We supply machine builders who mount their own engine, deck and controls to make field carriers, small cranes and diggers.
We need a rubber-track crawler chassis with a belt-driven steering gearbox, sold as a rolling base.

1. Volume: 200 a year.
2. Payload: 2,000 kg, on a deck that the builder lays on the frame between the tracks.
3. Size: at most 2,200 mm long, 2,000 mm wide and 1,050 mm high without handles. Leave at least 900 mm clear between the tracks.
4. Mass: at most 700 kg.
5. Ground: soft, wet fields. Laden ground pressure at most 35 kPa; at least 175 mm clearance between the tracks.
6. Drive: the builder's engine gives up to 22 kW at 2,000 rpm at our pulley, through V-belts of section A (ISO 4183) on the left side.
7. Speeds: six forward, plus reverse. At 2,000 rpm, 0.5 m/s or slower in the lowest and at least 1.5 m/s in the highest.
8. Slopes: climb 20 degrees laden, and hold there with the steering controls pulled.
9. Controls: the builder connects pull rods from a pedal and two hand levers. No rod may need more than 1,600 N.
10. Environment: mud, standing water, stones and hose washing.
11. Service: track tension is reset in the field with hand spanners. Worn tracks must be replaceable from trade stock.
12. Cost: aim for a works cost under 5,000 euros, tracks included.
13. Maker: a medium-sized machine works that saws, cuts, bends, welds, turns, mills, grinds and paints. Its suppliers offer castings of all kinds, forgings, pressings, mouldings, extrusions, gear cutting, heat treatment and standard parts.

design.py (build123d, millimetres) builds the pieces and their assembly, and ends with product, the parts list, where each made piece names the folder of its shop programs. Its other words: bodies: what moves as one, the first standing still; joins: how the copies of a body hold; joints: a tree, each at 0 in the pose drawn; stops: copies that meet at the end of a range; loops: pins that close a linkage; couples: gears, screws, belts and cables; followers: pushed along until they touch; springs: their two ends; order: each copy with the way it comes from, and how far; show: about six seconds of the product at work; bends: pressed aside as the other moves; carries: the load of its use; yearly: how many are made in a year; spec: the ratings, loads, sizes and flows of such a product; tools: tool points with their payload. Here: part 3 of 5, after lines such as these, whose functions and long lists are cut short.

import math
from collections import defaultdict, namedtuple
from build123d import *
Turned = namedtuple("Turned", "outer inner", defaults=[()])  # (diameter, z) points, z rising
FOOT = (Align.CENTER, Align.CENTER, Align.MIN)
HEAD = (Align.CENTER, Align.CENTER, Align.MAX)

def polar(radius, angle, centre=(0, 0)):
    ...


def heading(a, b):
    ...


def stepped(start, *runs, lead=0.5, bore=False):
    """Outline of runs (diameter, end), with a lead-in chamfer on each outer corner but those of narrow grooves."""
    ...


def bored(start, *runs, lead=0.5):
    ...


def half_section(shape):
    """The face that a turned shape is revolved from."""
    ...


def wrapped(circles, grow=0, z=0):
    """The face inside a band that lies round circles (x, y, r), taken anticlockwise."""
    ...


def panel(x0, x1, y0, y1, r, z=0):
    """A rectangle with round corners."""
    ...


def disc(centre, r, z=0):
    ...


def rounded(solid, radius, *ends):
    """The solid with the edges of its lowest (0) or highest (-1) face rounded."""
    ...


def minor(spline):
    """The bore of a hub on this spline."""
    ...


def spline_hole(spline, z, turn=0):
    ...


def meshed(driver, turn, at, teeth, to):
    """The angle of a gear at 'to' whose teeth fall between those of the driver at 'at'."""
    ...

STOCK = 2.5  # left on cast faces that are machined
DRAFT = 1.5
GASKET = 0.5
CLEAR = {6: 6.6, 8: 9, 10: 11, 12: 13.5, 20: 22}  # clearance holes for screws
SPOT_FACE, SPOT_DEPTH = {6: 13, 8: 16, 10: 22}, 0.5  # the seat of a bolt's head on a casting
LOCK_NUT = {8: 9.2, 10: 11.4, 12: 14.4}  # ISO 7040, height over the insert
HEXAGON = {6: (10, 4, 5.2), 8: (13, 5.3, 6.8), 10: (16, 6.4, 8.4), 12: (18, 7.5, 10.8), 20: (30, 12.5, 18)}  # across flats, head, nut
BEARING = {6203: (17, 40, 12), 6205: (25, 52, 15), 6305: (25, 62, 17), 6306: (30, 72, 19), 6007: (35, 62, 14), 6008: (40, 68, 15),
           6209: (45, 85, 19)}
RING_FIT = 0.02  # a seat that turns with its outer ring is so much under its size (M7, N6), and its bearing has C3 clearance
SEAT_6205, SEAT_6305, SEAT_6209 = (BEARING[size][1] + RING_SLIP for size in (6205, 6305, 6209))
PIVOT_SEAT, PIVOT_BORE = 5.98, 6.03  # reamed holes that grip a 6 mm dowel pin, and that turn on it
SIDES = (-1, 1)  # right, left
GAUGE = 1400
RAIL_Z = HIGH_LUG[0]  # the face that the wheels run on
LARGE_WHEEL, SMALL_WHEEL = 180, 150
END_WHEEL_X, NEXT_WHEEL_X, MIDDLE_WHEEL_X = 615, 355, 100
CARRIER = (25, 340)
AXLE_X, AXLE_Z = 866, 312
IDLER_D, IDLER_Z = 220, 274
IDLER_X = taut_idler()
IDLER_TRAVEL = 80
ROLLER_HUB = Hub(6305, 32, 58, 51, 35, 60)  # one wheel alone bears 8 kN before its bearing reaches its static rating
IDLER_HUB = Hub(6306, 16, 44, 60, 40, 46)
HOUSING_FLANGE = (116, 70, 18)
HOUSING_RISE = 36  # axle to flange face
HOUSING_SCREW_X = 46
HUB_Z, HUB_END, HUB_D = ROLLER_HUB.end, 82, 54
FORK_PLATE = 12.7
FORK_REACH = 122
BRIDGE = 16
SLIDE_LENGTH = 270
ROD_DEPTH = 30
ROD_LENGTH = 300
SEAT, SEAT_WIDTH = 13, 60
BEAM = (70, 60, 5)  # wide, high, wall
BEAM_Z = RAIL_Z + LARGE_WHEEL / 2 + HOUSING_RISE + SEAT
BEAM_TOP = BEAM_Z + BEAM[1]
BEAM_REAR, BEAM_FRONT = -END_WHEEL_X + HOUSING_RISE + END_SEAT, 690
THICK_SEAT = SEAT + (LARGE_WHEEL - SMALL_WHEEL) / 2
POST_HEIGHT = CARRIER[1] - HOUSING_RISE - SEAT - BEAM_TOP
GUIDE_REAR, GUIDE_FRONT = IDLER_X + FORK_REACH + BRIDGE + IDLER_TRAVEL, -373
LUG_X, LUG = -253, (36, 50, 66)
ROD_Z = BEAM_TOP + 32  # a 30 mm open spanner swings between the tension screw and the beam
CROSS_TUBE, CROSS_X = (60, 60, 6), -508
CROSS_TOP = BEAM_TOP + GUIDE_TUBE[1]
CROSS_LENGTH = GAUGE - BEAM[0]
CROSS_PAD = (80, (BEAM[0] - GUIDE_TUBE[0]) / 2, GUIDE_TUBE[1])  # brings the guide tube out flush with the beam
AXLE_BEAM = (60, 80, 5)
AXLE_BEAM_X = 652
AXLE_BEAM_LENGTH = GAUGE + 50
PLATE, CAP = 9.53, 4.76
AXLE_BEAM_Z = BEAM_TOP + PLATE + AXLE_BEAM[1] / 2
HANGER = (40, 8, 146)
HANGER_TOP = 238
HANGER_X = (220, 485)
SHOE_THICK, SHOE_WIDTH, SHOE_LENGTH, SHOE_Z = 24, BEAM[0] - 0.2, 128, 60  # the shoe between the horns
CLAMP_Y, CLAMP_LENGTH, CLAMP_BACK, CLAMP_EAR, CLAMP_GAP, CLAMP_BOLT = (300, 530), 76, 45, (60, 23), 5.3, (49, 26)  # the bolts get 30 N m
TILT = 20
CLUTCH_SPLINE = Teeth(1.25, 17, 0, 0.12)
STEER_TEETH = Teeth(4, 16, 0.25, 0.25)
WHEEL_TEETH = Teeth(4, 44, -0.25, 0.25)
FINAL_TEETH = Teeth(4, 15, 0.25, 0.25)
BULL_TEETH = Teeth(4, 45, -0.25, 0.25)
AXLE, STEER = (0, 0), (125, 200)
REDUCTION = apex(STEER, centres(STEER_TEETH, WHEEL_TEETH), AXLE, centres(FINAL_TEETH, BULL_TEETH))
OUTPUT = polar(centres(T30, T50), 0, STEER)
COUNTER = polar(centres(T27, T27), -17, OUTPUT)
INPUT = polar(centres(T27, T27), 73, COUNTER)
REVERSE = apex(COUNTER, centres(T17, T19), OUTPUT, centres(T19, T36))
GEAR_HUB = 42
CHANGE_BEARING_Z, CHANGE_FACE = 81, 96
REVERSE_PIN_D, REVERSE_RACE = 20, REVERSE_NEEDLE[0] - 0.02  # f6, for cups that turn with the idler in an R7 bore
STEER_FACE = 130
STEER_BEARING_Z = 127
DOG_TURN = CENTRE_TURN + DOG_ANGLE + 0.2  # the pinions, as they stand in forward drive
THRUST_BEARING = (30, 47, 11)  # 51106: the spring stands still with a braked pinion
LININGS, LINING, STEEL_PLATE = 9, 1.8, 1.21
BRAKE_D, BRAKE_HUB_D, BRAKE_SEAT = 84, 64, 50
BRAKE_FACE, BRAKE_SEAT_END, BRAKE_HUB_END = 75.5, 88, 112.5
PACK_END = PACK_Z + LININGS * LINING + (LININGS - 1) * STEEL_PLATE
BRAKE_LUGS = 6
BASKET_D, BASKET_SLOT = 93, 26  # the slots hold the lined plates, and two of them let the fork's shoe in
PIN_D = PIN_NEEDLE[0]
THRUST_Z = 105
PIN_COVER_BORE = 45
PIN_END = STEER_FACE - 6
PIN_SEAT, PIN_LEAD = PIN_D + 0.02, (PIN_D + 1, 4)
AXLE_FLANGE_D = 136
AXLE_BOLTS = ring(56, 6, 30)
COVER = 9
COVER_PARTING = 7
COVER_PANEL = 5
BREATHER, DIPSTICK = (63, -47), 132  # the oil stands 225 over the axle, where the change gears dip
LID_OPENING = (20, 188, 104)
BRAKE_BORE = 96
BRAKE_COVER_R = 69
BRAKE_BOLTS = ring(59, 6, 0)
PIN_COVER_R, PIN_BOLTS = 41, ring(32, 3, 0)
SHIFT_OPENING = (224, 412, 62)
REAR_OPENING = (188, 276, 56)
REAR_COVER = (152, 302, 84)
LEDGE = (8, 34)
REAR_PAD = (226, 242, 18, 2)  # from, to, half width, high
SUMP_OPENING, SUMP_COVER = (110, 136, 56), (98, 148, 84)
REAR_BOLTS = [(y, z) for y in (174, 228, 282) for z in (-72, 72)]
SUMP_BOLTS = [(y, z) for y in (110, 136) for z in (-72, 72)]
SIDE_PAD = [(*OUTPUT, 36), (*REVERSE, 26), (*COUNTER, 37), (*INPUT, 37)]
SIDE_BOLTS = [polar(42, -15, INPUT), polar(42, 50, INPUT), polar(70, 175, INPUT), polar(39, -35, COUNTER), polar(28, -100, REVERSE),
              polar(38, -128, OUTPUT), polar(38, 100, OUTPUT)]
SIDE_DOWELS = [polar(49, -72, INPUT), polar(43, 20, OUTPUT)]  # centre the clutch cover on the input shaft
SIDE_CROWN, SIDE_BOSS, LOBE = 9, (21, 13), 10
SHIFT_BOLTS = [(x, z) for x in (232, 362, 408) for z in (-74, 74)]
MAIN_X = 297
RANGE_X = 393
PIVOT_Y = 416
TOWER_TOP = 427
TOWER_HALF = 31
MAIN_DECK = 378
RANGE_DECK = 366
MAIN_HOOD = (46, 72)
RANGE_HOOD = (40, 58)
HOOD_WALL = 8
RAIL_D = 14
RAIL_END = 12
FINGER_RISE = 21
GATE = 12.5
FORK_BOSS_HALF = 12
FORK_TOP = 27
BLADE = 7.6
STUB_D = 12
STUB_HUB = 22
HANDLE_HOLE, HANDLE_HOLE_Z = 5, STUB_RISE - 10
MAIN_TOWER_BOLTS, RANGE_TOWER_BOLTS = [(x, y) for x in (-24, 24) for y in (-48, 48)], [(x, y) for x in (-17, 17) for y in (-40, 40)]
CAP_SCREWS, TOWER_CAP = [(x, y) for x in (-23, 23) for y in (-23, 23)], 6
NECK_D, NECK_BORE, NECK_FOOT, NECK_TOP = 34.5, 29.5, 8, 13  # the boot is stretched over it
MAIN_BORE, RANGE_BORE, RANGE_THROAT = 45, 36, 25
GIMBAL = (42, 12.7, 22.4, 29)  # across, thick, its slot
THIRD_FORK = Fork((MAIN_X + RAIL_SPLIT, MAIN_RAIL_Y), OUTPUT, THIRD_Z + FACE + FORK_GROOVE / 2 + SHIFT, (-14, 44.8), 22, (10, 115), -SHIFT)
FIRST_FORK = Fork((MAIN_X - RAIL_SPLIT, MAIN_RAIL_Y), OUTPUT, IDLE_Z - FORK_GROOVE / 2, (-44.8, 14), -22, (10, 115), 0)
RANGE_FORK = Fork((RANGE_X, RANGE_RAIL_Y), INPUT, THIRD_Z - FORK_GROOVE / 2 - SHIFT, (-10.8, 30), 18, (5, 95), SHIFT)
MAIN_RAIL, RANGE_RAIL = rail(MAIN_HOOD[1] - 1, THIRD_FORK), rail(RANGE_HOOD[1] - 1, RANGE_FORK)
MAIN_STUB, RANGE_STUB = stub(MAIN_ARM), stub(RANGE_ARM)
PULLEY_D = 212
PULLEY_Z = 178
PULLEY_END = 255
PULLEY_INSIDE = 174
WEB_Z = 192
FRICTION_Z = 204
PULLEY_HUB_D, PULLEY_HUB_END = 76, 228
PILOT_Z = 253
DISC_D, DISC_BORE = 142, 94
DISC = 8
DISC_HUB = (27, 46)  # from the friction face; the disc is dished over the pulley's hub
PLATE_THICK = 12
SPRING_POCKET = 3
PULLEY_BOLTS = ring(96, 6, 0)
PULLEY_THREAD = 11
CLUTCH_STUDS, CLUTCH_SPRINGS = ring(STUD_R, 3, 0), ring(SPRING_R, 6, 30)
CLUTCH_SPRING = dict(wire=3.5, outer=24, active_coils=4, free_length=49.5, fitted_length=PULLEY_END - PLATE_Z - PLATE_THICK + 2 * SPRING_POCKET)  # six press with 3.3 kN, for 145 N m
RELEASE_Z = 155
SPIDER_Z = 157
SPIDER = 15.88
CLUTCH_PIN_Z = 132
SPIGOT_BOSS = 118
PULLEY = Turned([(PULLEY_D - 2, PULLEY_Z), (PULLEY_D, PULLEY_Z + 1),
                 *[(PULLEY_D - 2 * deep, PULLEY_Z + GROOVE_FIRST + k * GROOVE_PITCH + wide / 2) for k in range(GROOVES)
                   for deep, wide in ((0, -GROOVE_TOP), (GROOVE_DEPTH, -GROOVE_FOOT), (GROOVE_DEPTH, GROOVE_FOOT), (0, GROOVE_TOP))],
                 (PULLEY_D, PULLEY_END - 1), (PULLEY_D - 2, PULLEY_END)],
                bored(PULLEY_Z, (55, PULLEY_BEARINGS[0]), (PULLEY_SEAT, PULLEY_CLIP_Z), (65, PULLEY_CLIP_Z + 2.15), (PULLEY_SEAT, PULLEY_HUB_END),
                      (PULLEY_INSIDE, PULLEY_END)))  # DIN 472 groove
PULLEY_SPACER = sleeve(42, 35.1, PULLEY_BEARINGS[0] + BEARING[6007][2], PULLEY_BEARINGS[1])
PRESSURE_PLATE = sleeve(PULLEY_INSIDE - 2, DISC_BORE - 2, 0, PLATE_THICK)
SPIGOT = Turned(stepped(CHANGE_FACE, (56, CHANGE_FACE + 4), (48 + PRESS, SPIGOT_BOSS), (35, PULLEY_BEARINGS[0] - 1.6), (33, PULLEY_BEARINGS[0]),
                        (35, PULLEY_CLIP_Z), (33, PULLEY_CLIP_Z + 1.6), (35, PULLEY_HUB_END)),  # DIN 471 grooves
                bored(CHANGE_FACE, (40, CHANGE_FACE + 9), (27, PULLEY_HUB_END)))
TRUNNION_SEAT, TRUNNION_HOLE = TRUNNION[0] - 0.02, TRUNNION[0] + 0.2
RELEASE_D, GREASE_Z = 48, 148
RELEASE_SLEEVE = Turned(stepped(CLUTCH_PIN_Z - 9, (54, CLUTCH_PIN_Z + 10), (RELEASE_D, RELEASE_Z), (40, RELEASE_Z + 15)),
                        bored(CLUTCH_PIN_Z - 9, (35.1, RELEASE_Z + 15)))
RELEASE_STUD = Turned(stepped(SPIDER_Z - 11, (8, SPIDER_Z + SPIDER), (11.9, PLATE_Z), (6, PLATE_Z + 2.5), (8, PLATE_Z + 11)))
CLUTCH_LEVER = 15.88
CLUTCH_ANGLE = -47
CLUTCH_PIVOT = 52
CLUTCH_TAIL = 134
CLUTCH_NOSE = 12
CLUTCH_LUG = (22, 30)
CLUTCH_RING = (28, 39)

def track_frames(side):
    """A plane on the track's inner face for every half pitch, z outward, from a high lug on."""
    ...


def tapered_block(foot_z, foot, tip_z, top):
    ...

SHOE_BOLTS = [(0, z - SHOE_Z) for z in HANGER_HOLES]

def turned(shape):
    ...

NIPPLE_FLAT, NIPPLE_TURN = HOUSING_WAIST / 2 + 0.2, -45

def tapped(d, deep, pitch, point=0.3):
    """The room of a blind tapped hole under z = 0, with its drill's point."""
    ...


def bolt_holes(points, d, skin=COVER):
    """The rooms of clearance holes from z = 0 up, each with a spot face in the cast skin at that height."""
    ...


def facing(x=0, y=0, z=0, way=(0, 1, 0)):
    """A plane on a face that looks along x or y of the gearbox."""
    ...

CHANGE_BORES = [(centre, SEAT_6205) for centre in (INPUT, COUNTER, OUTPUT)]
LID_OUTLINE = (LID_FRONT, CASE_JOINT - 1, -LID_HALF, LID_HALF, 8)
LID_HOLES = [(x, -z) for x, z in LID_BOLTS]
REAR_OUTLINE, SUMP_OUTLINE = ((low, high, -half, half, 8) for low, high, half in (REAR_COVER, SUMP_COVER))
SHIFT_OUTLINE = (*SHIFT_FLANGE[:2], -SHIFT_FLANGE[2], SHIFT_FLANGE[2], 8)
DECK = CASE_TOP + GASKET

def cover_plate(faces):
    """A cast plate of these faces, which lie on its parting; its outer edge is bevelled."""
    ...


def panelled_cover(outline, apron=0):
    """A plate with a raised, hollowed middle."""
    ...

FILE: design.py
def rear_cover_casting():
    """It has a ledge along its lower edge, and a pad in its middle."""
    low, _, half = REAR_COVER
    with BuildPart() as cover:
        add(panelled_cover(REAR_OUTLINE, LEDGE[0] + 2))
        extrude(panel(low + 1.5, low + 1.5 + LEDGE[0], 6 - half, half - 6, 3, COVER_PARTING), LEDGE[1] - COVER_PARTING, taper=DRAFT)
        extrude(panel(*REAR_PAD[:2], -REAR_PAD[2], REAR_PAD[2], 3, COVER + COVER_PANEL), REAR_PAD[3], taper=15)
    return cover.part


def make_rear_cover():
    with BuildPart() as cover:
        add(rear_cover_casting())
        split(bisect_by=Plane.XY)
        add(bolt_holes(REAR_BOLTS, 8), mode=Mode.SUBTRACT)
    return cover.part


def sump_cover_casting():
    return cover_plate([panel(*SUMP_OUTLINE, COVER_PARTING)])


def make_sump_cover():
    with BuildPart() as cover:
        add(sump_cover_casting())
        split(bisect_by=Plane.XY)
        add(bolt_holes(SUMP_BOLTS, 8), mode=Mode.SUBTRACT)
    return cover.part


def side_points(points, side):
    """Gearbox points as a cover on that side has them."""
    return [(p[0], side * p[1], *p[2:]) for p in points][::side]


def side_cover_plate(side):
    return cover_plate([wrapped(side_points(SIDE_PAD, side), z=COVER_PARTING),
                        *[disc(p, LOBE, COVER_PARTING) for p in side_points(SIDE_BOLTS, side)]])


def side_cover_casting():
    with BuildPart() as cover:
        add(side_cover_plate(-1))
        add(rounded(extrude(wrapped(side_points(SIDE_PAD, -1), -11, COVER), SIDE_CROWN, taper=25, mode=Mode.PRIVATE), 6, -1))
        for centre in side_points([INPUT, COUNTER, OUTPUT], -1):
            add(rounded(extrude(disc(centre, SIDE_BOSS[0], COVER), SIDE_BOSS[1], taper=10, mode=Mode.PRIVATE), 2, -1))
        extrude(wrapped(side_points(SIDE_PAD, -1), -18, -STOCK), STOCK + 6, taper=20, mode=Mode.SUBTRACT)
    return cover.part


RING_RELIEF = (42, 1.5)  # clears the bearings' inner rings
RING_FLOAT = (53, 0.4)  # keeps the covers from squeezing the bearings


def make_side_cover():
    with BuildPart() as cover:
        add(side_cover_casting())
        split(bisect_by=Plane.XY)
        with Locations(*side_points([INPUT, COUNTER, OUTPUT], -1)):
            for d, deep in (RING_RELIEF, RING_FLOAT):
                Cylinder(d / 2, deep, align=FOOT, mode=Mode.SUBTRACT)
        add(bolt_holes(side_points(SIDE_BOLTS, -1), 8), mode=Mode.SUBTRACT)
    return cover.part


CLUTCH_FRAME = Pos(*INPUT) * Rot(0, 0, CLUTCH_ANGLE)  # x along the lever, from the shaft towards its tail
LUG_TOP, LUG_SLOT = CLUTCH_PIN_Z - CHANGE_FACE + 7, 17


def clutch_cover_casting():
    with BuildPart() as cover:
        add(side_cover_plate(1))
        extrude(disc(INPUT, 30.5, COVER), SPIGOT_BOSS - CHANGE_FACE - COVER, taper=3)
        lug = panel(-CLUTCH_PIVOT - CLUTCH_LUG[0] / 2, -CLUTCH_PIVOT + CLUTCH_LUG[0] / 2, -CLUTCH_LUG[1] / 2, CLUTCH_LUG[1] / 2, 5, COVER_PARTING)
        for face, top in ((lug, LUG_TOP), (panel(-CLUTCH_PIVOT, -26, -12, 12, 3, COVER_PARTING), SPIGOT_BOSS - CHANGE_FACE - 4)):
            extrude(CLUTCH_FRAME * face, top - COVER_PARTING, taper=DRAFT)
            extrude(CLUTCH_FRAME * face, COVER_PARTING + STOCK, dir=(0, 0, -1), taper=DRAFT)
    return cover.part


def make_clutch_cover():
    with BuildPart() as cover:
        add(clutch_cover_casting())
        split(bisect_by=Plane.XY)
        with Locations(COUNTER, OUTPUT):
            Cylinder(RING_RELIEF[0] / 2, RING_RELIEF[1], align=FOOT, mode=Mode.SUBTRACT)
        with Locations(INPUT):
            Hole(24)
            Cylinder(28.25, 4, align=FOOT, mode=Mode.SUBTRACT)
        add(bolt_holes(SIDE_BOLTS, 8), mode=Mode.SUBTRACT)
        with Locations(*SIDE_DOWELS):
            Hole(PIVOT_BORE / 2)
        with Locations(CLUTCH_FRAME * Pos(-CLUTCH_PIVOT, 0, LUG_TOP)):
            Box(CLUTCH_LUG[0] + 4, CLUTCH_NOSE + 0.4, LUG_SLOT, align=HEAD, mode=Mode.SUBTRACT)
        with Locations(CLUTCH_FRAME * Pos(-CLUTCH_PIVOT, 0, CLUTCH_PIN_Z - CHANGE_FACE)):
            Cylinder(PIVOT_SEAT / 2, CLUTCH_LUG[1] + 2, rotation=(90, 0, 0), mode=Mode.SUBTRACT)
    return cover.part


BASKET_Z, PACK_SEAT, CUP_Z = (z - STEER_FACE for z in (BRAKE_FACE - 1, PACK_END, STEER_BEARING_Z - 0.5))
CUP_FLOOR = STEER_BEARING_Z + BEARING[6205][2] + RING_FLOAT[1] / 2 - STEER_FACE
BRAKE_DOME = COVER + 11
BRAKE_COVER = Turned([(BASKET_D - 1, BASKET_Z), (BASKET_D, BASKET_Z + 0.5), (BASKET_D, PACK_SEAT + 1), (BRAKE_BORE - 0.05, PACK_SEAT + 3),
                      (BRAKE_BORE - 0.05, 0), (2 * BRAKE_COVER_R + 4, 0)],
                     [*bored(BASKET_Z, (BRAKE_D + 1, PACK_SEAT), (BRAKE_HUB_D + 2, CUP_Z), (SEAT_6205, CUP_FLOOR))[:-2], (SEAT_6205, CUP_FLOOR),
                      (RING_RELIEF[0], CUP_FLOOR), (RING_RELIEF[0], CUP_FLOOR + RING_RELIEF[1]), (0, CUP_FLOOR + RING_RELIEF[1])])
PIN_COVER = Turned([(PIN_COVER_BORE - 1, THRUST_Z - STEER_FACE), (PIN_COVER_BORE - 0.04, THRUST_Z - STEER_FACE + 0.5), (PIN_COVER_BORE - 0.04, 0),
                    (2 * PIN_COVER_R + 4, 0)],
                   [(PIN_D + 1, THRUST_Z - STEER_FACE), (PIN_SEAT, THRUST_Z - STEER_FACE + 0.5), (PIN_SEAT, PIN_END - STEER_FACE + 0.2),
                    (0, PIN_END - STEER_FACE + 0.2)])


def spigot_turned(casting, shape, bolts):
    """Turns the spigot, the joint face and the bore of a round cover, and drills it."""
    start, wide = shape.outer[0][1], shape.outer[-1][0]
    with BuildPart() as cover:
        add(casting)
        revolve(half_section(Turned([*shape.outer, (wide, 60)], [(0, start), (0, 60)])), Axis.Z, mode=Mode.INTERSECT)
        revolve(half_section(Turned(shape.inner, [(0, start)])), Axis.Z, mode=Mode.SUBTRACT)
        add(bolt_holes(bolts, 8), mode=Mode.SUBTRACT)
    return cover.part


def brake_flange(z=0):
    """A disc with a lobe round each bolt."""
    return [disc((0, 0), BRAKE_COVER_R - LOBE, z), *[disc(p, LOBE, z) for p in BRAKE_BOLTS]]


def brake_cover_casting():
    with BuildPart() as cover:
        for face in brake_flange(COVER):
            extrude(face, COVER + STOCK, dir=(0, 0, -1), taper=DRAFT)
        revolve(half_section(Turned([(98, COVER), (88, COVER + 4), (68, COVER + 5), (60, BRAKE_DOME)])), Axis.Z)
        extrude(disc((0, 0), BRAKE_BORE / 2 + STOCK, -STOCK), -BASKET_Z, dir=(0, 0, -1), taper=DRAFT)
        revolve(half_section(Turned([(BRAKE_D - 3, BASKET_Z - STOCK), (BRAKE_D - 6, PACK_SEAT - STOCK), (BRAKE_HUB_D - 2, PACK_SEAT - STOCK),
                                     (BRAKE_HUB_D - 4, CUP_Z - STOCK), (47, CUP_Z - STOCK), (44, COVER - 0.5)])), Axis.Z, mode=Mode.SUBTRACT)
    return cover.part


def make_brake_cover():
    with BuildPart() as cover:
        add(spigot_turned(brake_cover_casting(), BRAKE_COVER, BRAKE_BOLTS))
        with Locations((0, 0, PACK_SEAT)), PolarLocations(BRAKE_D / 2, BRAKE_LUGS):
            Box(16, BASKET_SLOT, PACK_SEAT - BASKET_Z, align=HEAD, mode=Mode.SUBTRACT)
    return cover.part


def pin_cover_casting():
    with BuildPart() as cover:
        extrude(disc((0, 0), PIN_COVER_R, -STOCK), COVER + STOCK, taper=DRAFT)
        extrude(disc((0, 0), 23, COVER), 6, taper=15)
        extrude(disc((0, 0), PIN_COVER_BORE / 2 + STOCK + 1, -STOCK), STEER_FACE - THRUST_Z, dir=(0, 0, -1), taper=DRAFT)
    return cover.part


def make_pin_cover():
    return spigot_turned(pin_cover_casting(), PIN_COVER, PIN_BOLTS)


def gasket(faces, openings, bolts, d):
    with BuildPart() as sheet:
        with BuildSketch():
            add(faces)
            add(openings, mode=Mode.SUBTRACT)
            with Locations(*bolts):
                Circle(CLEAR[d] / 2, mode=Mode.SUBTRACT)
        extrude(amount=GASKET)
    return sheet.part


def make_lid_gasket():
    return gasket(panel(*LID_OUTLINE), panel(*LID_OPENING[:2], -LID_OPENING[2], LID_OPENING[2], 4), LID_HOLES, 8)


def make_rear_gasket():
    return gasket(panel(*REAR_OUTLINE), panel(*REAR_OPENING[:2], -REAR_OPENING[2], REAR_OPENING[2], 4), REAR_BOLTS, 8)


def make_sump_gasket():
    return gasket(panel(*SUMP_OUTLINE), panel(*SUMP_OPENING[:2], -SUMP_OPENING[2], SUMP_OPENING[2], 4), SUMP_BOLTS, 8)


def make_shift_gasket():
    return gasket(panel(*SHIFT_OUTLINE), panel(*SHIFT_OPENING[:2], -SHIFT_OPENING[2], SHIFT_OPENING[2], 4), SHIFT_BOLTS, 8)


def make_side_gasket():
    return gasket([wrapped(SIDE_PAD), *[disc(p, LOBE) for p in SIDE_BOLTS]],
                  [disc(c, d / 2 + 0.5) for c, d in [*CHANGE_BORES, (REVERSE, REVERSE_PIN_D), *[(p, 6) for p in SIDE_DOWELS]]], SIDE_BOLTS, 8)


def make_brake_gasket():
    return gasket(brake_flange(), disc((0, 0), BRAKE_BORE / 2 + 0.5), BRAKE_BOLTS, 8)


def make_pin_gasket():
    return gasket(disc((0, 0), PIN_COVER_R), disc((0, 0), PIN_COVER_BORE / 2 + 0.5), PIN_BOLTS, 8)


def make_axle_gasket():
    return gasket(disc((0, 0), AXLE_FLANGE_D / 2), disc((0, 0), 43), AXLE_BOLTS, 10)


# ---------------------------------------------------------------- gear change
HOODS = [(MAIN_X, MAIN_DECK - DECK, *MAIN_HOOD), (RANGE_X, RANGE_DECK - DECK, *RANGE_HOOD)]
# Slots in the hoods' roofs (x from, to, half length). The main stub's form an H, so that it moves one fork at a time
LANE = (3.3, 18.5, 21)
CROSSING = 5.25
RANGE_SLOT = (11, 38)
FINGER_SLOTS = [[(MAIN_X + LANE[0], MAIN_X + LANE[1], LANE[2]), (MAIN_X - LANE[1], MAIN_X - LANE[0], LANE[2]),
                 (MAIN_X - LANE[1], MAIN_X + LANE[1], CROSSING)],
                [(RANGE_X - RANGE_SLOT[0], RANGE_X + RANGE_SLOT[0], RANGE_SLOT[1])]]
SLOT_R, DETENT_HOLE, DETENT_HOLE_AT = 5, 9.525, (FIRST_FORK.rail[0], -FIRST_FORK.detent)  # the detents are set through the slots and this hole
TOWER_HOLES = [[(x + dx, y) for dx, y in bolts] for x, bolts in ((MAIN_X, MAIN_TOWER_BOLTS), (RANGE_X, RANGE_TOWER_BOLTS))]
RAILS = [(fork.rail[0], -math.copysign(1, fork.detent), fork.rail[1] - DECK) for fork in (THIRD_FORK, FIRST_FORK, RANGE_FORK)]  # x, the side of its head, z


def shift_cover_cores():
    """The rooms in the two hoods, each with its print."""
    cores = []
    for x, high, long, wide in HOODS:
        mouth = panel(x - long + HOOD_WALL, x + long - HOOD_WALL, -wide + HOOD_WALL, wide - HOOD_WALL, 5, -STOCK)
        with BuildPart() as core:
            add(rounded(extrude(mouth, high - HOOD_WALL + STOCK, taper=DRAFT, mode=Mode.PRIVATE), 3, -1))
            extrude(mouth, 40, dir=(0, 0, -1), taper=3)
        cores.append(core.part)
    return cores


def shift_cover_casting():
    with BuildPart() as cover:
        extrude(panel(*SHIFT_OUTLINE, -STOCK), COVER + STOCK, taper=DRAFT)
        for x, high, long, wide in HOODS:
            extrude(panel(x - long - 1, x + long + 1, -wide - 0.5, wide + 0.5, 8, COVER), high + STOCK - COVER, taper=1)
        extrude(panel(MAIN_X, RANGE_X, -RANGE_HOOD[1] + 6, RANGE_HOOD[1] - 6, 4, COVER), RANGE_DECK - DECK - COVER - 4, taper=DRAFT)
        add(shift_cover_cores(), mode=Mode.SUBTRACT)
    return cover.part


def make_shift_cover():
    with BuildPart() as cover:
        add(shift_cover_casting())
        split(bisect_by=Plane.XY)
        for (x, high, long, wide), holes, slots in zip(HOODS, TOWER_HOLES, FINGER_SLOTS):
            extrude(panel(x - long - 2, x + long + 2, -wide - 2, wide + 2, 1, high), 10, mode=Mode.SUBTRACT)
            for start, end, half in slots:
                extrude(panel(start, end, -half, half, SLOT_R, high), -HOOD_WALL - 1, mode=Mode.SUBTRACT)
            for p in holes:
                extrude(disc(p, 3, high), -HOOD_WALL - 1, mode=Mode.SUBTRACT)
        extrude(disc(DETENT_HOLE_AT, DETENT_HOLE / 2, HOODS[0][1]), -HOOD_WALL - 1, mode=Mode.SUBTRACT)
        for x, head, z in RAILS:
            for d, side in ((RAIL_D, head), (RAIL_END, -head)):
                with Locations(Plane((x, 0, z), z_dir=(0, side, 0))):
                    Cylinder(d / 2, MAIN_HOOD[1] + 2, align=FOOT, mode=Mode.SUBTRACT)
        add(bolt_holes(SHIFT_BOLTS, 8), mode=Mode.SUBTRACT)
    return cover.part


MAIN_TOWER = TOWER_TOP - MAIN_DECK
RANGE_TOWER = TOWER_TOP - RANGE_DECK
TOWER_FOOT = 9
RANGE_NECK = 24
TOWER_WINDOW = (13, 16, 37, 2)  # sunk in each side of the range tower: half width, from, to, deep


def main_tower_casting():
    with BuildPart() as tower:
        extrude(panel(-40, 40, -57, 57, 9, -STOCK), TOWER_FOOT + STOCK, taper=DRAFT)
        loft([panel(-39, 39, -39, 39, 7, TOWER_FOOT), panel(-TOWER_HALF, TOWER_HALF, -TOWER_HALF, TOWER_HALF, 7, MAIN_TOWER + STOCK)], ruled=True)
        extrude(disc((0, 0), MAIN_BORE / 2 - STOCK, MAIN_TOWER + STOCK), MAIN_TOWER + 2 * STOCK, dir=(0, 0, -1), taper=DRAFT, mode=Mode.SUBTRACT)
    return tower.part

def make_main_tower():
    with BuildPart() as tower:
        add(main_tower_casting())
        Box(200, 200, MAIN_TOWER, align=FOOT, mode=Mode.INTERSECT)
        Hole(MAIN_BORE / 2)
        add(bolt_holes(MAIN_TOWER_BOLTS, 6, TOWER_FOOT), mode=Mode.SUBTRACT)
        with Locations(*[(*p, MAIN_TOWER) for p in CAP_SCREWS]):
            add(tapped(6, 12, 1), mode=Mode.SUBTRACT)
        with Locations((0, 0, PIVOT_Y - MAIN_DECK)):
            Cylinder(PIVOT_SEAT / 2, 100, rotation=(90, 0, 0), mode=Mode.SUBTRACT)
    return tower.part


def range_tower_casting():
    """Cast on its side, parted at y = 0."""
    with BuildPart() as tower:
        for half, low, high, wide in ((28, -STOCK - 1, TOWER_FOOT + 1.5, 49), (RANGE_NECK, 0, RANGE_TOWER, RANGE_NECK),
                                      (TOWER_HALF, RANGE_TOWER - 19, RANGE_TOWER + STOCK + 1, TOWER_HALF)):
            extrude(Plane.XZ * panel(-half, half, low, high, 3), wide, both=True, taper=DRAFT)
        half, low, high, deep = TOWER_WINDOW
        for side in SIDES:
            extrude(Plane.XZ * panel(-half, half, low, high, 4, side * RANGE_NECK), deep, dir=(0, side, 0), taper=20, mode=Mode.SUBTRACT)
    return tower.part


def make_range_tower():
    with BuildPart() as tower:
        add(range_tower_casting())
        Box(200, 200, RANGE_TOWER, align=FOOT, mode=Mode.INTERSECT)
        Hole(RANGE_THROAT / 2)
        Cylinder(RANGE_BORE / 2, RANGE_TOWER - 22, align=FOOT, mode=Mode.SUBTRACT)
        with Locations(*[(*p, TOWER_FOOT) for p in RANGE_TOWER_BOLTS]):
            Cylinder(CLEAR[6] / 2, 3 * TOWER_FOOT, mode=Mode.SUBTRACT)
            Cylinder(7, 5, align=FOOT, mode=Mode.SUBTRACT)
        with Locations(*[(*p, RANGE_TOWER) for p in CAP_SCREWS]):
            add(tapped(6, 12, 1), mode=Mode.SUBTRACT)
        with Locations((0, 0, PIVOT_Y - RANGE_DECK)):
            Cylinder(PIVOT_SEAT / 2, 100, rotation=(0, 90, 0), mode=Mode.SUBTRACT)
    return tower.part


def tower_cap_casting():
    with BuildPart() as cap:
        extrude(panel(-TOWER_HALF, TOWER_HALF, -TOWER_HALF, TOWER_HALF, 7, -STOCK), TOWER_CAP + STOCK, taper=DRAFT)
        extrude(disc((0, 0), NECK_D / 2 + 5, TOWER_CAP), NECK_TOP + STOCK - TOWER_CAP, taper=18)
    return cap.part


def make_tower_cap():
    with BuildPart() as cap:
        add(tower_cap_casting())
        revolve(half_section(Turned([(4 * TOWER_HALF, 0), (4 * TOWER_HALF, NECK_FOOT), (NECK_D, NECK_FOOT), (NECK_D, NECK_TOP)],
                                    [(NECK_BORE, 0), (NECK_BORE, NECK_TOP)])), Axis.Z, mode=Mode.INTERSECT)
        add(bolt_holes(CAP_SCREWS, 6, TOWER_CAP), mode=Mode.SUBTRACT)
    return cap.part


def shift_stub(shape):
    with BuildPart() as lever:
        revolve(half_section(shape), Axis.Z)
        Cylinder(PIVOT_BORE / 2, 2 * STUB_HUB, rotation=(0, 90, 0), mode=Mode.SUBTRACT)
        with Locations((0, 0, HANDLE_HOLE_Z)):
            Cylinder(HANDLE_HOLE / 2, 2 * STUB_D, rotation=(0, 90, 0), mode=Mode.SUBTRACT)
    return lever.part


def make_main_stub():
    return shift_stub(MAIN_STUB)


def make_range_stub():
    return shift_stub(RANGE_STUB)


def gimbal_blank():
    with BuildPart() as gimbal:
        Cylinder(GIMBAL[0] / 2, GIMBAL[1])
        extrude(panel(-GIMBAL[2] / 2, GIMBAL[2] / 2, -GIMBAL[3] / 2, GIMBAL[3] / 2, 9), GIMBAL[1], both=True, mode=Mode.SUBTRACT)
    return gimbal.part


def make_gimbal():
    with BuildPart() as gimbal:
        add(gimbal_blank())
        Cylinder(PIVOT_SEAT / 2, 2 * GIMBAL[0], rotation=(0, 90, 0), mode=Mode.SUBTRACT)
        Cylinder(PIVOT_BORE / 2, 2 * GIMBAL[0], rotation=(90, 0, 0), mode=Mode.SUBTRACT)
    return gimbal.part


def fork_shaft_at(fork):
    return fork.shaft[0] - fork.rail[0], fork.shaft[1] - fork.rail[1]


def fork_blade(fork, z=0):
    return wrapped([(0, 0, FORK_BOSS_HALF - 2), *[(*polar(28, a, fork_shaft_at(fork)), 7) for a in fork.pads[::-1]]], z=z)


def shift_fork_casting(fork):
    """A blade on a boss; the origin lies on the rail, under the gate."""
    way = -1 if fork.blade > 0 else 1  # the boss stands on this side of the blade
    with BuildPart() as piece:
        back = fork.blade - way * (BLADE / 2 + STOCK)
        extrude(fork_blade(fork, back), BLADE + 2 * STOCK, dir=(0, 0, way), taper=DRAFT)
        extrude(disc(fork_shaft_at(fork), GEAR_HUB / 2 + 1.5, back), BLADE + 2 * STOCK, dir=(0, 0, way), taper=-DRAFT, mode=Mode.SUBTRACT)  # the jaw
        extrude(panel(-FORK_BOSS_HALF - 0.5, FORK_BOSS_HALF + 0.5, -FORK_BOSS_HALF - 1, FORK_TOP + STOCK + 1, 4, back),
                fork.boss[1] - fork.boss[0] + 2 * STOCK, dir=(0, 0, way), taper=1)
    return piece.part


def shift_fork(fork):
    way = -1 if fork.blade > 0 else 1
    with BuildPart() as piece:
        add(shift_fork_casting(fork))
        with Locations((0, FORK_TOP, fork.boss[0])):
            Box(400, 400, fork.boss[1] - fork.boss[0], align=(Align.CENTER, Align.MAX, Align.MIN), mode=Mode.INTERSECT)
        extrude(disc(fork_shaft_at(fork), 64, fork.blade + way * BLADE / 2), 2 * STOCK, dir=(0, 0, way), mode=Mode.SUBTRACT)
        Hole(RAIL_D / 2)
        with Locations((0, FORK_TOP, 0)):
            Box(40, FORK_TOP - FINGER_RISE + 8, GATE, align=(Align.CENTER, Align.MAX, Align.CENTER), mode=Mode.SUBTRACT)
        with Locations(facing(0, 0, fork.detent)):
            Cylinder(4, FORK_TOP + 1, align=FOOT, mode=Mode.SUBTRACT)
    return piece.part


def make_third_fork():
    return shift_fork(THIRD_FORK)


def make_first_fork():
    return shift_fork(FIRST_FORK)


def make_range_fork():
    return shift_fork(RANGE_FORK)


def make_main_rail():
    return turned(MAIN_RAIL)


def make_range_rail():
    return turned(RANGE_RAIL)


# ---------------------------------------------------------------- clutch
def pulley_casting():
    low, high, hub = PULLEY_Z - STOCK, PULLEY_END + STOCK, PULLEY_HUB_END + STOCK
    with BuildPart() as pulley:
        revolve(half_section(Turned([(PULLEY_D + 2 * STOCK + 2, low), (PULLEY_D + 2 * STOCK + 3, WEB_Z), (PULLEY_D + 2 * STOCK, high)],
                                    [(50, low), (49, WEB_Z), (56, hub), (PULLEY_HUB_D + 4, hub), (PULLEY_HUB_D + 6, FRICTION_Z + STOCK),
                                     (PULLEY_INSIDE - 2 * STOCK - 4, FRICTION_Z + STOCK), (PULLEY_INSIDE - 2 * STOCK, high)])), Axis.Z)
        revolve(half_section(Turned([(PULLEY_INSIDE, low), (PULLEY_INSIDE - 2, WEB_Z - 3), (PULLEY_INSIDE - 8, WEB_Z)],
                                    [(78, low), (80, WEB_Z - 3), (86, WEB_Z)])), Axis.Z, mode=Mode.SUBTRACT)
    return pulley.part


def make_pulley():
    with BuildPart() as pulley:
        add(pulley_casting())
        revolve(half_section(PULLEY), Axis.Z, mode=Mode.INTERSECT)
        with Locations((0, 0, FRICTION_Z)):
            add(make_ring(PULLEY_HUB_D, PULLEY_INSIDE, PULLEY_HUB_END - FRICTION_Z), mode=Mode.SUBTRACT)
        for p in CLUTCH_STUDS:
            extrude(disc(p, 6, FRICTION_Z), PULLEY_Z - FRICTION_Z, mode=Mode.SUBTRACT)
        with Locations(*[(*p, PULLEY_END) for p in PULLEY_BOLTS]):
            add(tapped(6, PULLEY_THREAD, 1), mode=Mode.SUBTRACT)
    return pulley.part


PILOT_SEAT, PILOT_END = BEARING[6203][1] - RING_FIT, PILOT_Z + BEARING[6203][2] + RING_FLOAT[1] - PULLEY_END
PULLEY_COVER = Turned([(PULLEY_INSIDE - 1, -2), (PULLEY_INSIDE - 0.06, -1.5), (PULLEY_INSIDE - 0.06, 0), (PULLEY_D + 4, 0)],
                      [(41, -2), (PILOT_SEAT, -1.5), (PILOT_SEAT, PILOT_END), (32, PILOT_END), (32, PILOT_END + 1.5), (0, PILOT_END + 1.5)])
POCKET_D = CLUTCH_SPRING["outer"] + 1


def pulley_cover_casting():
    with BuildPart() as cover:
        revolve(half_section(Turned([(PULLEY_D - 1.4, -2 - STOCK), (PULLEY_D - 1, -STOCK), (PULLEY_D - 2, COVER), (174, COVER), (170, COVER + 2),
                                     (64, COVER + 2), (56, 20), (36, 21), (30, 28)])), Axis.Z)
        with BuildSketch(Plane.XZ):
            Polygon((20, COVER), (82, COVER), (82, COVER + 4), (20, 19), align=None)
        blade = extrude(amount=5, both=True, mode=Mode.PRIVATE) & tapered_block(COVER, (PULLEY_D, 7), 20, (PULLEY_D, 5))
        with PolarLocations(0, 6, 30):
            add(blade)
    return cover.part


def make_pulley_cover():
    with BuildPart() as cover:
        add(pulley_cover_casting())
        revolve(half_section(Turned([*PULLEY_COVER.outer, (PULLEY_D + 4, 60)], [(0, -2), (0, 60)])), Axis.Z, mode=Mode.INTERSECT)
        revolve(half_section(Turned(PULLEY_COVER.inner, [(0, -2)])), Axis.Z, mode=Mode.SUBTRACT)
        with Locations(*[(*p, SPRING_POCKET) for p in CLUTCH_SPRINGS]):
            Cylinder(POCKET_D / 2, 10, align=HEAD, mode=Mode.SUBTRACT)
        add(bolt_holes(PULLEY_BOLTS, 6), mode=Mode.SUBTRACT)
    return cover.part


def make_pressure_plate():
    with BuildPart() as plate:
        revolve(half_section(PRESSURE_PLATE), Axis.Z)
        with Locations(*[(*p, PLATE_THICK) for p in CLUTCH_SPRINGS]):
            Cylinder(POCKET_D / 2, SPRING_POCKET, align=HEAD, mode=Mode.SUBTRACT)
        with Locations(*CLUTCH_STUDS):
            Hole(4)
    return plate.part


SPIDER_SEAT = (BEARING[6008][1] - RING_FIT, RELEASE_Z + BEARING[6008][2] - SPIDER_Z)


def spider_blank():
    with BuildPart() as spider:
        with BuildSketch():
            Circle(42)
            add([wrapped([(0, 0, 20), (*p, 10)]) for p in CLUTCH_STUDS])
            Circle(30, mode=Mode.SUBTRACT)
        extrude(amount=SPIDER)
    return spider.part


def make_release_spider():
    with BuildPart() as spider:
        add(spider_blank())
        Cylinder(SPIDER_SEAT[0] / 2, SPIDER_SEAT[1], align=FOOT, mode=Mode.SUBTRACT)
        with Locations(*CLUTCH_STUDS):
            Hole(4.25)
    return spider.part


def make_release_stud():
    return turned(RELEASE_STUD)


def make_release_sleeve():
    with BuildPart() as collar:
        revolve(half_section(RELEASE_SLEEVE), Axis.Z)
        with Locations((0, 0, CLUTCH_PIN_Z)):
            Cylinder(TRUNNION_HOLE / 2, 2 * RELEASE_D, rotation=(90, 0, 0), mode=Mode.SUBTRACT)
        with Locations(facing(z=GREASE_Z)):
            Cylinder(3, RELEASE_D, align=FOOT, mode=Mode.SUBTRACT)
    return collar.part


def make_pulley_spacer():
    return turned(PULLEY_SPACER)


def make_spigot():
    return turned(SPIGOT)


def clutch_lever_blank():
    """A ring round the release sleeve, with a nose for its pivot and a tail for the rod."""
    with BuildPart() as lever:
        with BuildSketch():
            Circle(CLUTCH_RING[1])
            add([wrapped([(0, 0, 20), (CLUTCH_TAIL, 0, 13)]), panel(-CLUTCH_PIVOT - 8, -20, -CLUTCH_NOSE / 2, CLUTCH_NOSE / 2, 2)])
            Circle(CLUTCH_RING[0], mode=Mode.SUBTRACT)
            with Locations((CLUTCH_TAIL, 0)):
                Circle(6, mode=Mode.SUBTRACT)
        extrude(amount=CLUTCH_LEVER / 2, both=True)
    return lever.part


def make_clutch_lever():
    with BuildPart() as lever:
        add(clutch_lever_blank())
        Cylinder(TRUNNION_SEAT / 2, 2 * CLUTCH_RING[1] + 2, rotation=(90, 0, 0), mode=Mode.SUBTRACT)
        with Locations((-CLUTCH_PIVOT, 0)):
            Cylinder(PIVOT_BORE / 2, CLUTCH_NOSE + 2, rotation=(90, 0, 0), mode=Mode.SUBTRACT)
    return lever.part


# ---------------------------------------------------------------- bought parts
def hexagon(af, low, high):
    bevel = 0.06 * af
    with BuildPart() as head:
        with BuildSketch(Plane.XY.offset(low)):
            RegularPolygon(af / 2, 6, major_radius=False)
        extrude(amount=high - low)
        revolve(half_section(Turned([(1.16 * af, low), (1.16 * af, high - bevel), (0.98 * af, high)])), Axis.Z, mode=Mode.INTERSECT)
    return head.part


def make_bolt(d, length):
    with BuildPart() as bolt:
        add(hexagon(HEXAGON[d][0], 0, HEXAGON[d][1]))
        revolve(half_section(Turned([(d - 1.2, -length), (d, 0.6 - length), (d, 0)])), Axis.Z)
    return bolt.part


def make_socket_screw(d, length):
    with BuildPart() as screw:
        revolve(half_section(Turned([(d - 1.2, -length), (d, 0.6 - length), (d, 0), (1.5 * d, 0), (1.5 * d, 0.9 * d), (1.32 * d, d)])), Axis.Z)
        with BuildSketch(Plane.XY.offset(d)):
            RegularPolygon(5 * d / 12, 6, major_radius=False)
        extrude(amount=-0.55 * d, mode=Mode.SUBTRACT)
    return screw.part


def make_nut(d):
    with BuildPart() as nut:
        add(hexagon(HEXAGON[d][0], 0, HEXAGON[d][2]))
        Hole(d / 2)
    return nut.part


def make_lock_nut(d):
    af, _, high = HEXAGON[d]
    with BuildPart() as nut:
        add(hexagon(af, 0, high))
        with Locations((0, 0, high)):
            Cone(0.47 * af, 0.4 * af, LOCK_NUT[d] - high, align=FOOT)
        Hole(d / 2)
    return nut.part


def make_pin(d, length):
    return turned(Turned(stepped(0, (d, length), lead=0.6)))


def make_rod():
    return turned(Turned([(18.8, -ROD_LENGTH), (20, 0.6 - ROD_LENGTH), (20, 0)]))


def make_ring(inner, outer, length):
    return turned(Turned([(outer, 0), (outer, length)], [(inner, 0), (inner, length)]))


def raceway(size, play):
    """Where the balls run: a bearing's two rings meet along this line."""
    d, outside, wide = BEARING[size]
    land, track = d + 0.32 * (outside - d) + 2 * play, d + 0.22 * (outside - d) + 2 * play
    return [(land, 0.5), (land, 0.3 * wide + play), (track, 0.3 * wide + play), (track, 0.7 * wide - play), (land, 0.7 * wide - play),
            (land, wide - 0.5)]


def make_inner_ring(size):
    (d, _, wide), race = BEARING[size], raceway(size, 0)
    return turned(Turned([(race[0][0], 0), *race[1:-1], (race[0][0], wide)], bored(0, (d, wide), lead=0.6)))


def make_outer_ring(size):
    """The outer ring, with the balls and their cage as one band."""
    d, outside, wide = BEARING[size]
    shoulder = d + 0.68 * (outside - d)
    return turned(Turned(stepped(0, (outside, wide), lead=0.6),
                         [(shoulder, 0), (shoulder, 0.5), *raceway(size, 0.02), (shoulder, wide - 0.5), (shoulder, wide)]))


def make_shaft_seal(d, outside, wide):
    """Its air side lies on z = 0."""
    r, h = d / 2, (outside - d) / 2
    case = [(0.93, 0), (1, 0.1), (1, 0.9), (0.93, 1), (0.76, 1), (0.72, 0.95), (0.72, 0.28)]
    lip = [(0.3, 0.28), (0.25, 0.42), (0.36, 0.8), (0.3, 0.95), (0.23, 0.95), (0, 0.72), (0.205, 0.28), (0, 0.1), (0, 0.04), (0.22, 0)]
    with BuildPart() as seal:
        with BuildSketch(Plane.XZ):
            Polygon(*[(r + a * h, b * wide) for a, b in case], *[(r + a * wide, b * wide) for a, b in lip], align=None)
        revolve(axis=Axis.Z)
    return seal.part


def make_circlip(groove, band, thick):
    """A band above 0 stands on a shaft, one below 0 in a bore."""
    way, r = math.copysign(1, band), groove / 2
    with BuildPart() as clip:
        with BuildSketch():
            with Locations((0, 0.2 * band)):
                Circle(r + 0.8 * band if way > 0 else r + 1)
            Circle(r, mode=Mode.SUBTRACT if way > 0 else Mode.INTERSECT)
            if way < 0:
                with Locations((0, 0.2 * band)):
                    Circle(r + 0.8 * band, mode=Mode.SUBTRACT)
            Rectangle(0.16 * groove, groove, align=(Align.CENTER, Align.MAX), mode=Mode.SUBTRACT)
        extrude(amount=thick)
    return clip.part


def make_side_clip(bore, outside, mouth, thick):
    """A clip that is pushed into its groove from the side; its mouth faces +y."""
    with BuildPart() as clip:
        with BuildSketch():
            Circle(outside / 2)
            Circle(bore / 2, mode=Mode.SUBTRACT)
            Rectangle(mouth, outside, align=(Align.CENTER, Align.MIN), mode=Mode.SUBTRACT)
        extrude(amount=thick)
    return clip.part


def make_o_ring(bore, cord):
    with BuildPart() as seal:
        Torus((bore + cord) / 2, cord / 2)
    return seal.part


def make_grease_nipple():
    with BuildPart() as nipple:
        add(hexagon(7, 0, 3))
        revolve(half_section(Turned([(6, -5.5), (6, 0), (4.5, 0), (4.5, 6), (6.5, 7.5), (6.5, 8.5), (4, 10.5)], [(1.5, -5.5), (1.5, 10.5)])), Axis.Z)
    return nipple.part


def make_drain_plug():
    with BuildPart() as plug:
        add(hexagon(17, 3, 9))
        revolve(half_section(Turned([(14.5, -12), (16, -11), (16, 0), (21, 0), (21, 3)])), Axis.Z)
    return plug.part


def make_breather():
    with BuildPart() as plug:
        add(hexagon(22, 0, 8))
        revolve(half_section(Turned([(4, -DIPSTICK), (4, -12), (14.5, -12), (16, -11), (16, 12), (34, 12), (34, 19), (28, 22.5)])), Axis.Z)
        with Locations((4.6, 0, 10)):  # the vent
            Cylinder(1.5, 30, align=HEAD, mode=Mode.SUBTRACT)
            Cylinder(1.8, 8, rotation=(0, 90, 0), mode=Mode.SUBTRACT)
    return plug.part


def make_boot(lean):
    """A lever boot as it stands when the stub leans so far towards +x; the origin is the stub's pivot."""
    foot, top = (TOWER_TOP - PIVOT_Y + z for z in (NECK_FOOT, NECK_TOP))
    skirt, grip, along = 0.94 * NECK_D / 2, 0.94 * STUB_D / 2, Rot(0, lean, 0)  # both ends are stretched by 6%
    with BuildPart() as boot:
        extrude(disc((0, 0), skirt + 2.5, foot), top + 1.5 - foot)
        loft([disc((0, 0), skirt + 2.5, top + 1.5), along * disc((0, 0), 10, 34)], ruled=True)
        add(along * Solid.revolve(half_section(Turned([(20, 34), (22, 35.5), (16, 37.5), (18, 39), (15, 42)])), 360, Axis.Z))
        extrude(disc((0, 0), skirt, foot), top + 0.2 - foot, mode=Mode.SUBTRACT)
        loft([disc((0, 0), skirt, top + 0.2), along * disc((0, 0), 7.5, 33)], ruled=True, mode=Mode.SUBTRACT)
        extrude(along * disc((0, 0), grip, 30), 15, mode=Mode.SUBTRACT)
    return boot.part


def make_plunger_body():
    return turned(Turned(stepped(-16, (8, 0), lead=0.6), [(0, -10), (4.6, -10), (4.6, -0.3), (4.45, -0.3), (4.45, 0)]))


def make_plunger_ball():
    with BuildPart() as ball:
        with Locations((0, 0, -0.75)):
            Sphere(2.25)
    return ball.part


def make_lined_plate():
    with BuildPart() as plate:
        with BuildSketch():
            Circle(BRAKE_D / 2)
            with PolarLocations(BRAKE_D / 2, BRAKE_LUGS):
                Rectangle(12, BASKET_SLOT - 0.4)
            Circle(BASKET_D / 2 - 0.5, mode=Mode.INTERSECT)
            Circle(BRAKE_HUB_D / 2 + 0.5, mode=Mode.SUBTRACT)
        extrude(amount=LINING)
    return plate.part


def make_thrust_bearing():
    """Housing washer, balls in their cage as one band, and shaft washer."""
    d, outside, high = THRUST_BEARING
    return turned(Turned(stepped(0, (outside, 3.2), (outside - 2, high - 3.2), (outside, high)),
                         bored(0, (d + 2, high - 3.2), (d, high))))


def make_clutch_disc():
    (start, end), bore = DISC_HUB, minor(CLUTCH_SPLINE)
    with BuildPart() as plate:
        revolve(half_section(Turned([(DISC_D, 0), (DISC_D, DISC), (DISC_BORE, DISC), (DISC_BORE, 5), (87, 5), (84, start + 2), (40, start + 2),
                                     (40, end)], [(DISC_BORE, 0), (DISC_BORE, 3), (83, 3), (80, start), (bore, start), (bore, end)])), Axis.Z)
        extrude(spline_hole(CLUTCH_SPLINE, start), end - start, mode=Mode.SUBTRACT)
    return plate.part


# ---------------------------------------------------------------- where each copy stands, what it moves with, and how it goes in
PLACES, BODIES = defaultdict(list), defaultdict(list, frame=[])
JOINS, JOINTS, COUPLES, FOLLOWERS, LOOPS, STOPS, SPRINGS, BENDS, ORDER = ([] for _ in range(9))
HAND = {-1: "right", 1: "left"}
AHEAD = Vector(1, 0, 0)
LEFT = Vector(0, 1, 0)
UP = Vector(0, 0, 1)


def upright(x, y, z):
    """x back, y up, z to the left."""
    return Plane((x, y, z), x_dir=-AHEAD, z_dir=LEFT).location


def flip(side):
    return Rot(90 - 90 * side, 0, 0)


BOX = upright(AXLE_X, 0, AXLE_Z) * Rot(0, 0, TILT)


def way(frame, x=0, y=0, z=0):
    """A direction or move of that frame, in the product's."""
    return (frame * Pos(x, y, z)).position - frame.position


def on_shaft(centre, side=1, z=0, turn=0):
    return BOX * Pos(*centre) * Rot(0, 0, turn) * flip(side) * Pos(0, 0, z)


def put(piece, place, body="frame"):
    PLACES[piece].append(place)
    BODIES[body].append(name := f"{piece}-{len(PLACES[piece])}")
    return name


def step(steps, copies, come=None, travel=0, **how):
    """Adds a step of assembly: the copies come from that direction, or along a path."""
    steps.append({"put": [copies] if isinstance(copies, str) else list(copies),
                  **({"from": come.normalized(), "travel": travel} if travel else {}), **how})
    return copies


def group(steps, name):
    steps.append({"group": name, "steps": []})
    return steps[-1]["steps"]


def join(how, a, *others):
    JOINS.extend([a, b, how] for b in others)


def joint(name, kind, on, frame, axis, **more):
    JOINTS.append({"name": name, "type": kind, "on": on, "moves": name, "at": frame.position, "axis": axis, **more})


def screw_on(steps, piece, frame, points, z, body="frame"):
    """Screws at these points of a frame, their heads on the height z."""
    return step(steps, [put(piece, frame * Pos(*p, z), body) for p in points], way(frame, z=1), 40)


def fit_bearing(steps, size, frame, shaft, housing, come, travel, seats=()):
    """shaft, housing: the bodies that its rings turn with; seats: the copies that they are pressed to."""
    rings = [put(f"Bearing {size} inner ring", frame, shaft), put(f"Bearing {size} outer ring", frame, housing)]
    for one, seat in zip(rings, seats):
        join("press", one, *[seat] * bool(seat))
    return step(steps, rings, come, travel)


def mesh(follower, driver, gears, teeth):
    COUPLES.append({"follows": follower, "drive": driver, "ratio": -teeth[1].count / teeth[0].count, "between": gears})


def drags(follower, driver, pair, ratio):
    """A finger, pin or blade takes the groove that it lies in along."""
    COUPLES.append({"follows": follower, "drive": driver, "ratio": ratio, "between": pair})


def weld_frame():
    """Welds the frame (MAG), and returns each side's copies that other groups meet. The four saddles are then bored in line."""
    steps, found = group(ORDER, "frame"), {}
    along = lambda x, y, z: Plane((x, y, z), x_dir=LEFT, z_dir=AHEAD).location
    axle_beam = step(steps, put("Axle beam", upright(AXLE_BEAM_X, -AXLE_BEAM_LENGTH / 2, AXLE_BEAM_Z)))
    for side in SIDES:
        y, out = side * GAUGE / 2, LEFT * side

        def welded(piece, place, come, *to):
            name = step(steps, put(piece, place), come, 60)
            join("weld", name, *to)
            return name

        welded("Axle beam cap", Plane((AXLE_BEAM_X, side * AXLE_BEAM_LENGTH / 2, AXLE_BEAM_Z), x_dir=-AHEAD * side, z_dir=out).location, out,
               axle_beam)
        pad = welded("Beam pad", Pos(AXLE_BEAM_X, y - side * 4, BEAM_TOP), -UP, axle_beam)
        beam = welded("Side beam", along(BEAM_REAR, y, BEAM_Z + BEAM[1] / 2), -UP, pad)
        welded("Side beam cap", along(BEAM_FRONT, y, BEAM_Z + BEAM[1] / 2), AHEAD, beam)
        welded("Beam gusset", upright(AXLE_BEAM_X - AXLE_BEAM[0] / 2, y - PLATE / 2, BEAM_TOP), -AHEAD + UP, beam, axle_beam)
        welded("End plate", Plane((BEAM_REAR, y, RAIL_Z + LARGE_WHEEL / 2), x_dir=UP, z_dir=-AHEAD).location, -AHEAD, beam)
        for x in (-NEXT_WHEEL_X, NEXT_WHEEL_X, END_WHEEL_X):
            welded("Roller seat", Pos(x, y, BEAM_Z - SEAT), -UP, beam)
        for x in (-MIDDLE_WHEEL_X, MIDDLE_WHEEL_X):
            welded("Thick seat", Pos(x, y, BEAM_Z - THICK_SEAT), -UP, beam)
        post = welded("Carrier post", Pos(CARRIER[0], y, BEAM_TOP) * Rot(0, 0, 90), UP, beam)
        welded("Roller seat", Pos(CARRIER[0], y, BEAM_TOP + POST_HEIGHT), UP, post)
        for x in (*HANGER_X, *[-x for x in HANGER_X]):
            for face in SIDES:
                welded("Guide hanger", Pos(x, y + face * (BEAM[0] + HANGER[1]) / 2, HANGER_TOP), LEFT * face, beam)
        guide = welded("Guide tube", along(GUIDE_REAR, y, IDLER_Z), UP, beam)
        lug = welded("Screw lug", Pos(LUG_X, y, BEAM_TOP), UP, beam)
        for at in CLAMP_Y:
            stub_tube = welded("Axle stub", along(AXLE_BEAM_X + AXLE_BEAM[0] / 2, side * at, AXLE_Z), AHEAD, axle_beam)
            welded("Axle saddle", Plane((AXLE_X, side * at, AXLE_Z), x_dir=AHEAD, z_dir=-LEFT).location, AHEAD, stub_tube)
        found[side] = beam, guide, lug
    cross = step(steps, put("Cross tube", upright(CROSS_X, -CROSS_LENGTH / 2, CROSS_TOP - CROSS_TUBE[1] / 2)), UP, 70)
    for side, (beam, guide, _) in found.items():
        pad = step(steps, put("Cross pad", Pos(CROSS_X, side * (CROSS_LENGTH + CROSS_PAD[1]) / 2, BEAM_TOP)), UP, 60)
        brace = put("Cross gusset", Plane((CROSS_X - 15 - side * PLATE / 2, side * CROSS_LENGTH / 2, CROSS_TOP - CROSS_TUBE[1]), x_dir=-LEFT * side,
                                          z_dir=AHEAD * side).location)
        step(steps, brace, -LEFT * side - UP, 60)
        join("weld", cross, pad, brace)
        join("weld", beam, cross, pad, brace)
        join("weld", pad, guide)
    step(ORDER, "@frame")
    return found


def pack_hub(steps, frame, hub, sizes, seal, collar, shaft_body, hub_body, seats):
    """Bearings, seals and collars of a roller or idler; only the ring that turns is pressed."""
    for side in SIDES:
        half, out = frame * flip(side), way(frame, z=side)
        fit_bearing(steps, sizes.size, half * Pos(0, 0, sizes.shoulder), shaft_body, hub_body, out, 100, seats)
        join("press", step(steps, put(seal, half * Pos(0, 0, sizes.half - 1) * flip(-1), hub_body), out, 80), hub)
        step(steps, put(collar, half, shaft_body), out, 85)


def fit_rollers(side):
    """Six road wheels and the carrier roller; returns (joint, wheel) of each."""
    y, large, small, rollers = side * GAUGE / 2, RAIL_Z + LARGE_WHEEL / 2, RAIL_Z + SMALL_WHEEL / 2, []
    row = [(END_WHEEL_X, large, 0), (NEXT_WHEEL_X, large, 0), (MIDDLE_WHEEL_X, small, 0), (-MIDDLE_WHEEL_X, small, 0), (-NEXT_WHEEL_X, large, 0),
           (-END_WHEEL_X, large, 90), (*CARRIER, 180)]
    for k, (x, z, turn) in enumerate(row, 1):
        name = f"{HAND[side]} wheel {k}" if k < len(row) else f"{HAND[side]} carrier"
        frame, steps = upright(x, y, z) * Rot(0, 0, turn), group(ORDER, name)
        housing = step(steps, put("Roller housing", frame))
        nipple = frame * Plane((*polar(NIPPLE_FLAT, NIPPLE_TURN), 0), z_dir=(*polar(1, NIPPLE_TURN), 0)).location
        screw_on(steps, "Grease nipple", nipple, [(0, 0)], 0)
        shaft = step(steps, put("Roller shaft", frame, name), LEFT, 160)
        pack_hub(steps, frame, housing, ROLLER_HUB, "Roller seal", "Seal collar", name, "frame", (shaft,))
        for end in (side, -side):
            half = frame * Rot(0, 0, 47 * k) * flip(end)
            wheel = step(steps, put("Large wheel" if z == large else "Small wheel", half * Pos(0, 0, HUB_Z), name), LEFT * end, 70)
            screw_on(steps, "Cap nut", half, [(0, 0)], HUB_END, name)
        step(ORDER, "@" + name, way(frame, y=-1), 120)
        screw_on(ORDER, "Housing screw", frame * Rot(90, 0, 0), [(-HOUSING_SCREW_X, 0), (HOUSING_SCREW_X, 0)], HOUSING_FLANGE[2] - HOUSING_RISE)
        joint(name, "hinge", "frame", frame, LEFT)
        rollers.append((name, wheel))
    return rollers


def fit_guides(side):
    for x in (*HANGER_X, *[-x for x in HANGER_X]):
        frame, face = upright(x, side * GAUGE / 2, SHOE_Z), BEAM[0] / 2 + HANGER[1]
        step(ORDER, put("Track guide", frame), -UP, 110)
        outer, inner = (frame * Rot(0, 90 - 90 * s, 0) for s in (side, -side))
        step(ORDER, [put("Guide bolt", outer * Pos(*p, face)) for p in SHOE_BOLTS], LEFT * side, 105)
        screw_on(ORDER, "Lock nut M10", inner, SHOE_BOLTS, face)


def fit_idler(side, guide, lug):
    y, slide, name = side * GAUGE / 2, f"{HAND[side]} tensioner", f"{HAND[side]} idler"
    frame, steps, start = upright(IDLER_X, y, IDLER_Z), group(ORDER, slide), IDLER_X + FORK_REACH
    along = lambda x, z=ROD_Z: Plane((x, y, z), x_dir=LEFT, z_dir=AHEAD).location
    bridge = step(steps, put("Fork bridge", Pos(start, y, IDLER_Z), slide))
    bar = step(steps, put("Slide bar", along(start + BRIDGE, IDLER_Z), slide), AHEAD, 30)
    arms = [step(steps, put("Fork arm", frame * Rot(0, 0, 180) * flip(end) * Pos(0, 0, IDLER_HUB.end), slide), LEFT * end, 30) for end in SIDES]
    join("weld", bridge, bar, *arms)
    hub = group(steps, name)
    idler = step(hub, put("Idler", frame, name))
    step(hub, put("Idler spacer", frame, slide), LEFT, 70)
    shaft = put("Idler shaft", frame, slide)
    pack_hub(hub, frame, idler, IDLER_HUB, "Idler seal", "Idler collar", slide, name, (None, idler))
    step(steps, "@" + name, -AHEAD, 160)
    step(steps, shaft, LEFT, 150)
    for end in SIDES:
        screw_on(steps, "Cap nut", frame * flip(end), [(0, 0)], IDLER_HUB.end + FORK_PLATE, slide)
    rod = step(steps, put("Tension screw", along(start + BRIDGE + SLIDE_LENGTH - ROD_DEPTH + ROD_LENGTH), slide), AHEAD, 40)
    setter, seat = f"{HAND[side]} tension nut", along(LUG_X - LUG[0] / 2) * flip(-1)
    nut = step(ORDER, put("Nut M20", seat, setter), UP, 80)  # held to the lug and turned, it draws the screw in
    step(ORDER, "@" + slide, -AHEAD, SLIDE_LENGTH + ROD_LENGTH)
    lock = step(ORDER, put("Nut M20", along(LUG_X + LUG[0] / 2), slide), path=[AHEAD * 130, UP * 300])
    slack = -360 * IDLER_TRAVEL / 2.5
    # The new track is taut at 0, and 80 mm forward it comes off. The thread that is left to take up its stretch lies outside this range
    joint(slide, "slide", "frame", frame, AHEAD, range=[0, IDLER_TRAVEL], after={setter: slack}, holds_by=[nut, lug])
    joint(setter, "screw", slide, seat, AHEAD, pitch=2.5, range=[slack, 0])
    joint(name, "hinge", slide, frame, LEFT)
    STOPS.extend([{"joint": slide, "at": 0, "between": [lock, lug]}, {"joint": slide, "at": IDLER_TRAVEL, "between": [bridge, guide]}])
    return name, idler


def sprocket_turn(side):
    """The angle at which a sprocket's teeth stand in its track's windows."""
    front = max((f.origin for f in track_frames(side)[1::2]), key=lambda p: p.X)
    return 180 - heading((AXLE_X, AXLE_Z), (front.X, front.Y)) - TILT


def compound_turn(side):
    """The angle at which both the wheel and the pinion of a compound gear stand in mesh."""
    pinion, pitch = meshed(BULL_TEETH, sprocket_turn(side), AXLE, FINAL_TEETH, REDUCTION), 360 / FINAL_TEETH.count
    wheel = meshed(STEER_TEETH, DOG_TURN, STEER, WHEEL_TEETH, REDUCTION)
    return min((wheel + 360 * k / WHEEL_TEETH.count for k in range(WHEEL_TEETH.count)), key=lambda turn: abs(math.remainder(turn - pinion, pitch)))


def fit_cover(steps, cover, sheet, frame, bolts, travel=40, bolt="Cover bolt"):
    """A gasket, a cover (or its group) and its bolts; the frame lies on the cover's face."""
    out = way(frame, z=1)
    step(steps, put(sheet, frame * Pos(0, 0, -GASKET)), out, travel)
    name = step(steps, cover if cover[0] == "@" else put(cover, frame), out, travel)
    screw_on(steps, bolt, frame, bolts, COVER - SPOT_DEPTH)
    return name
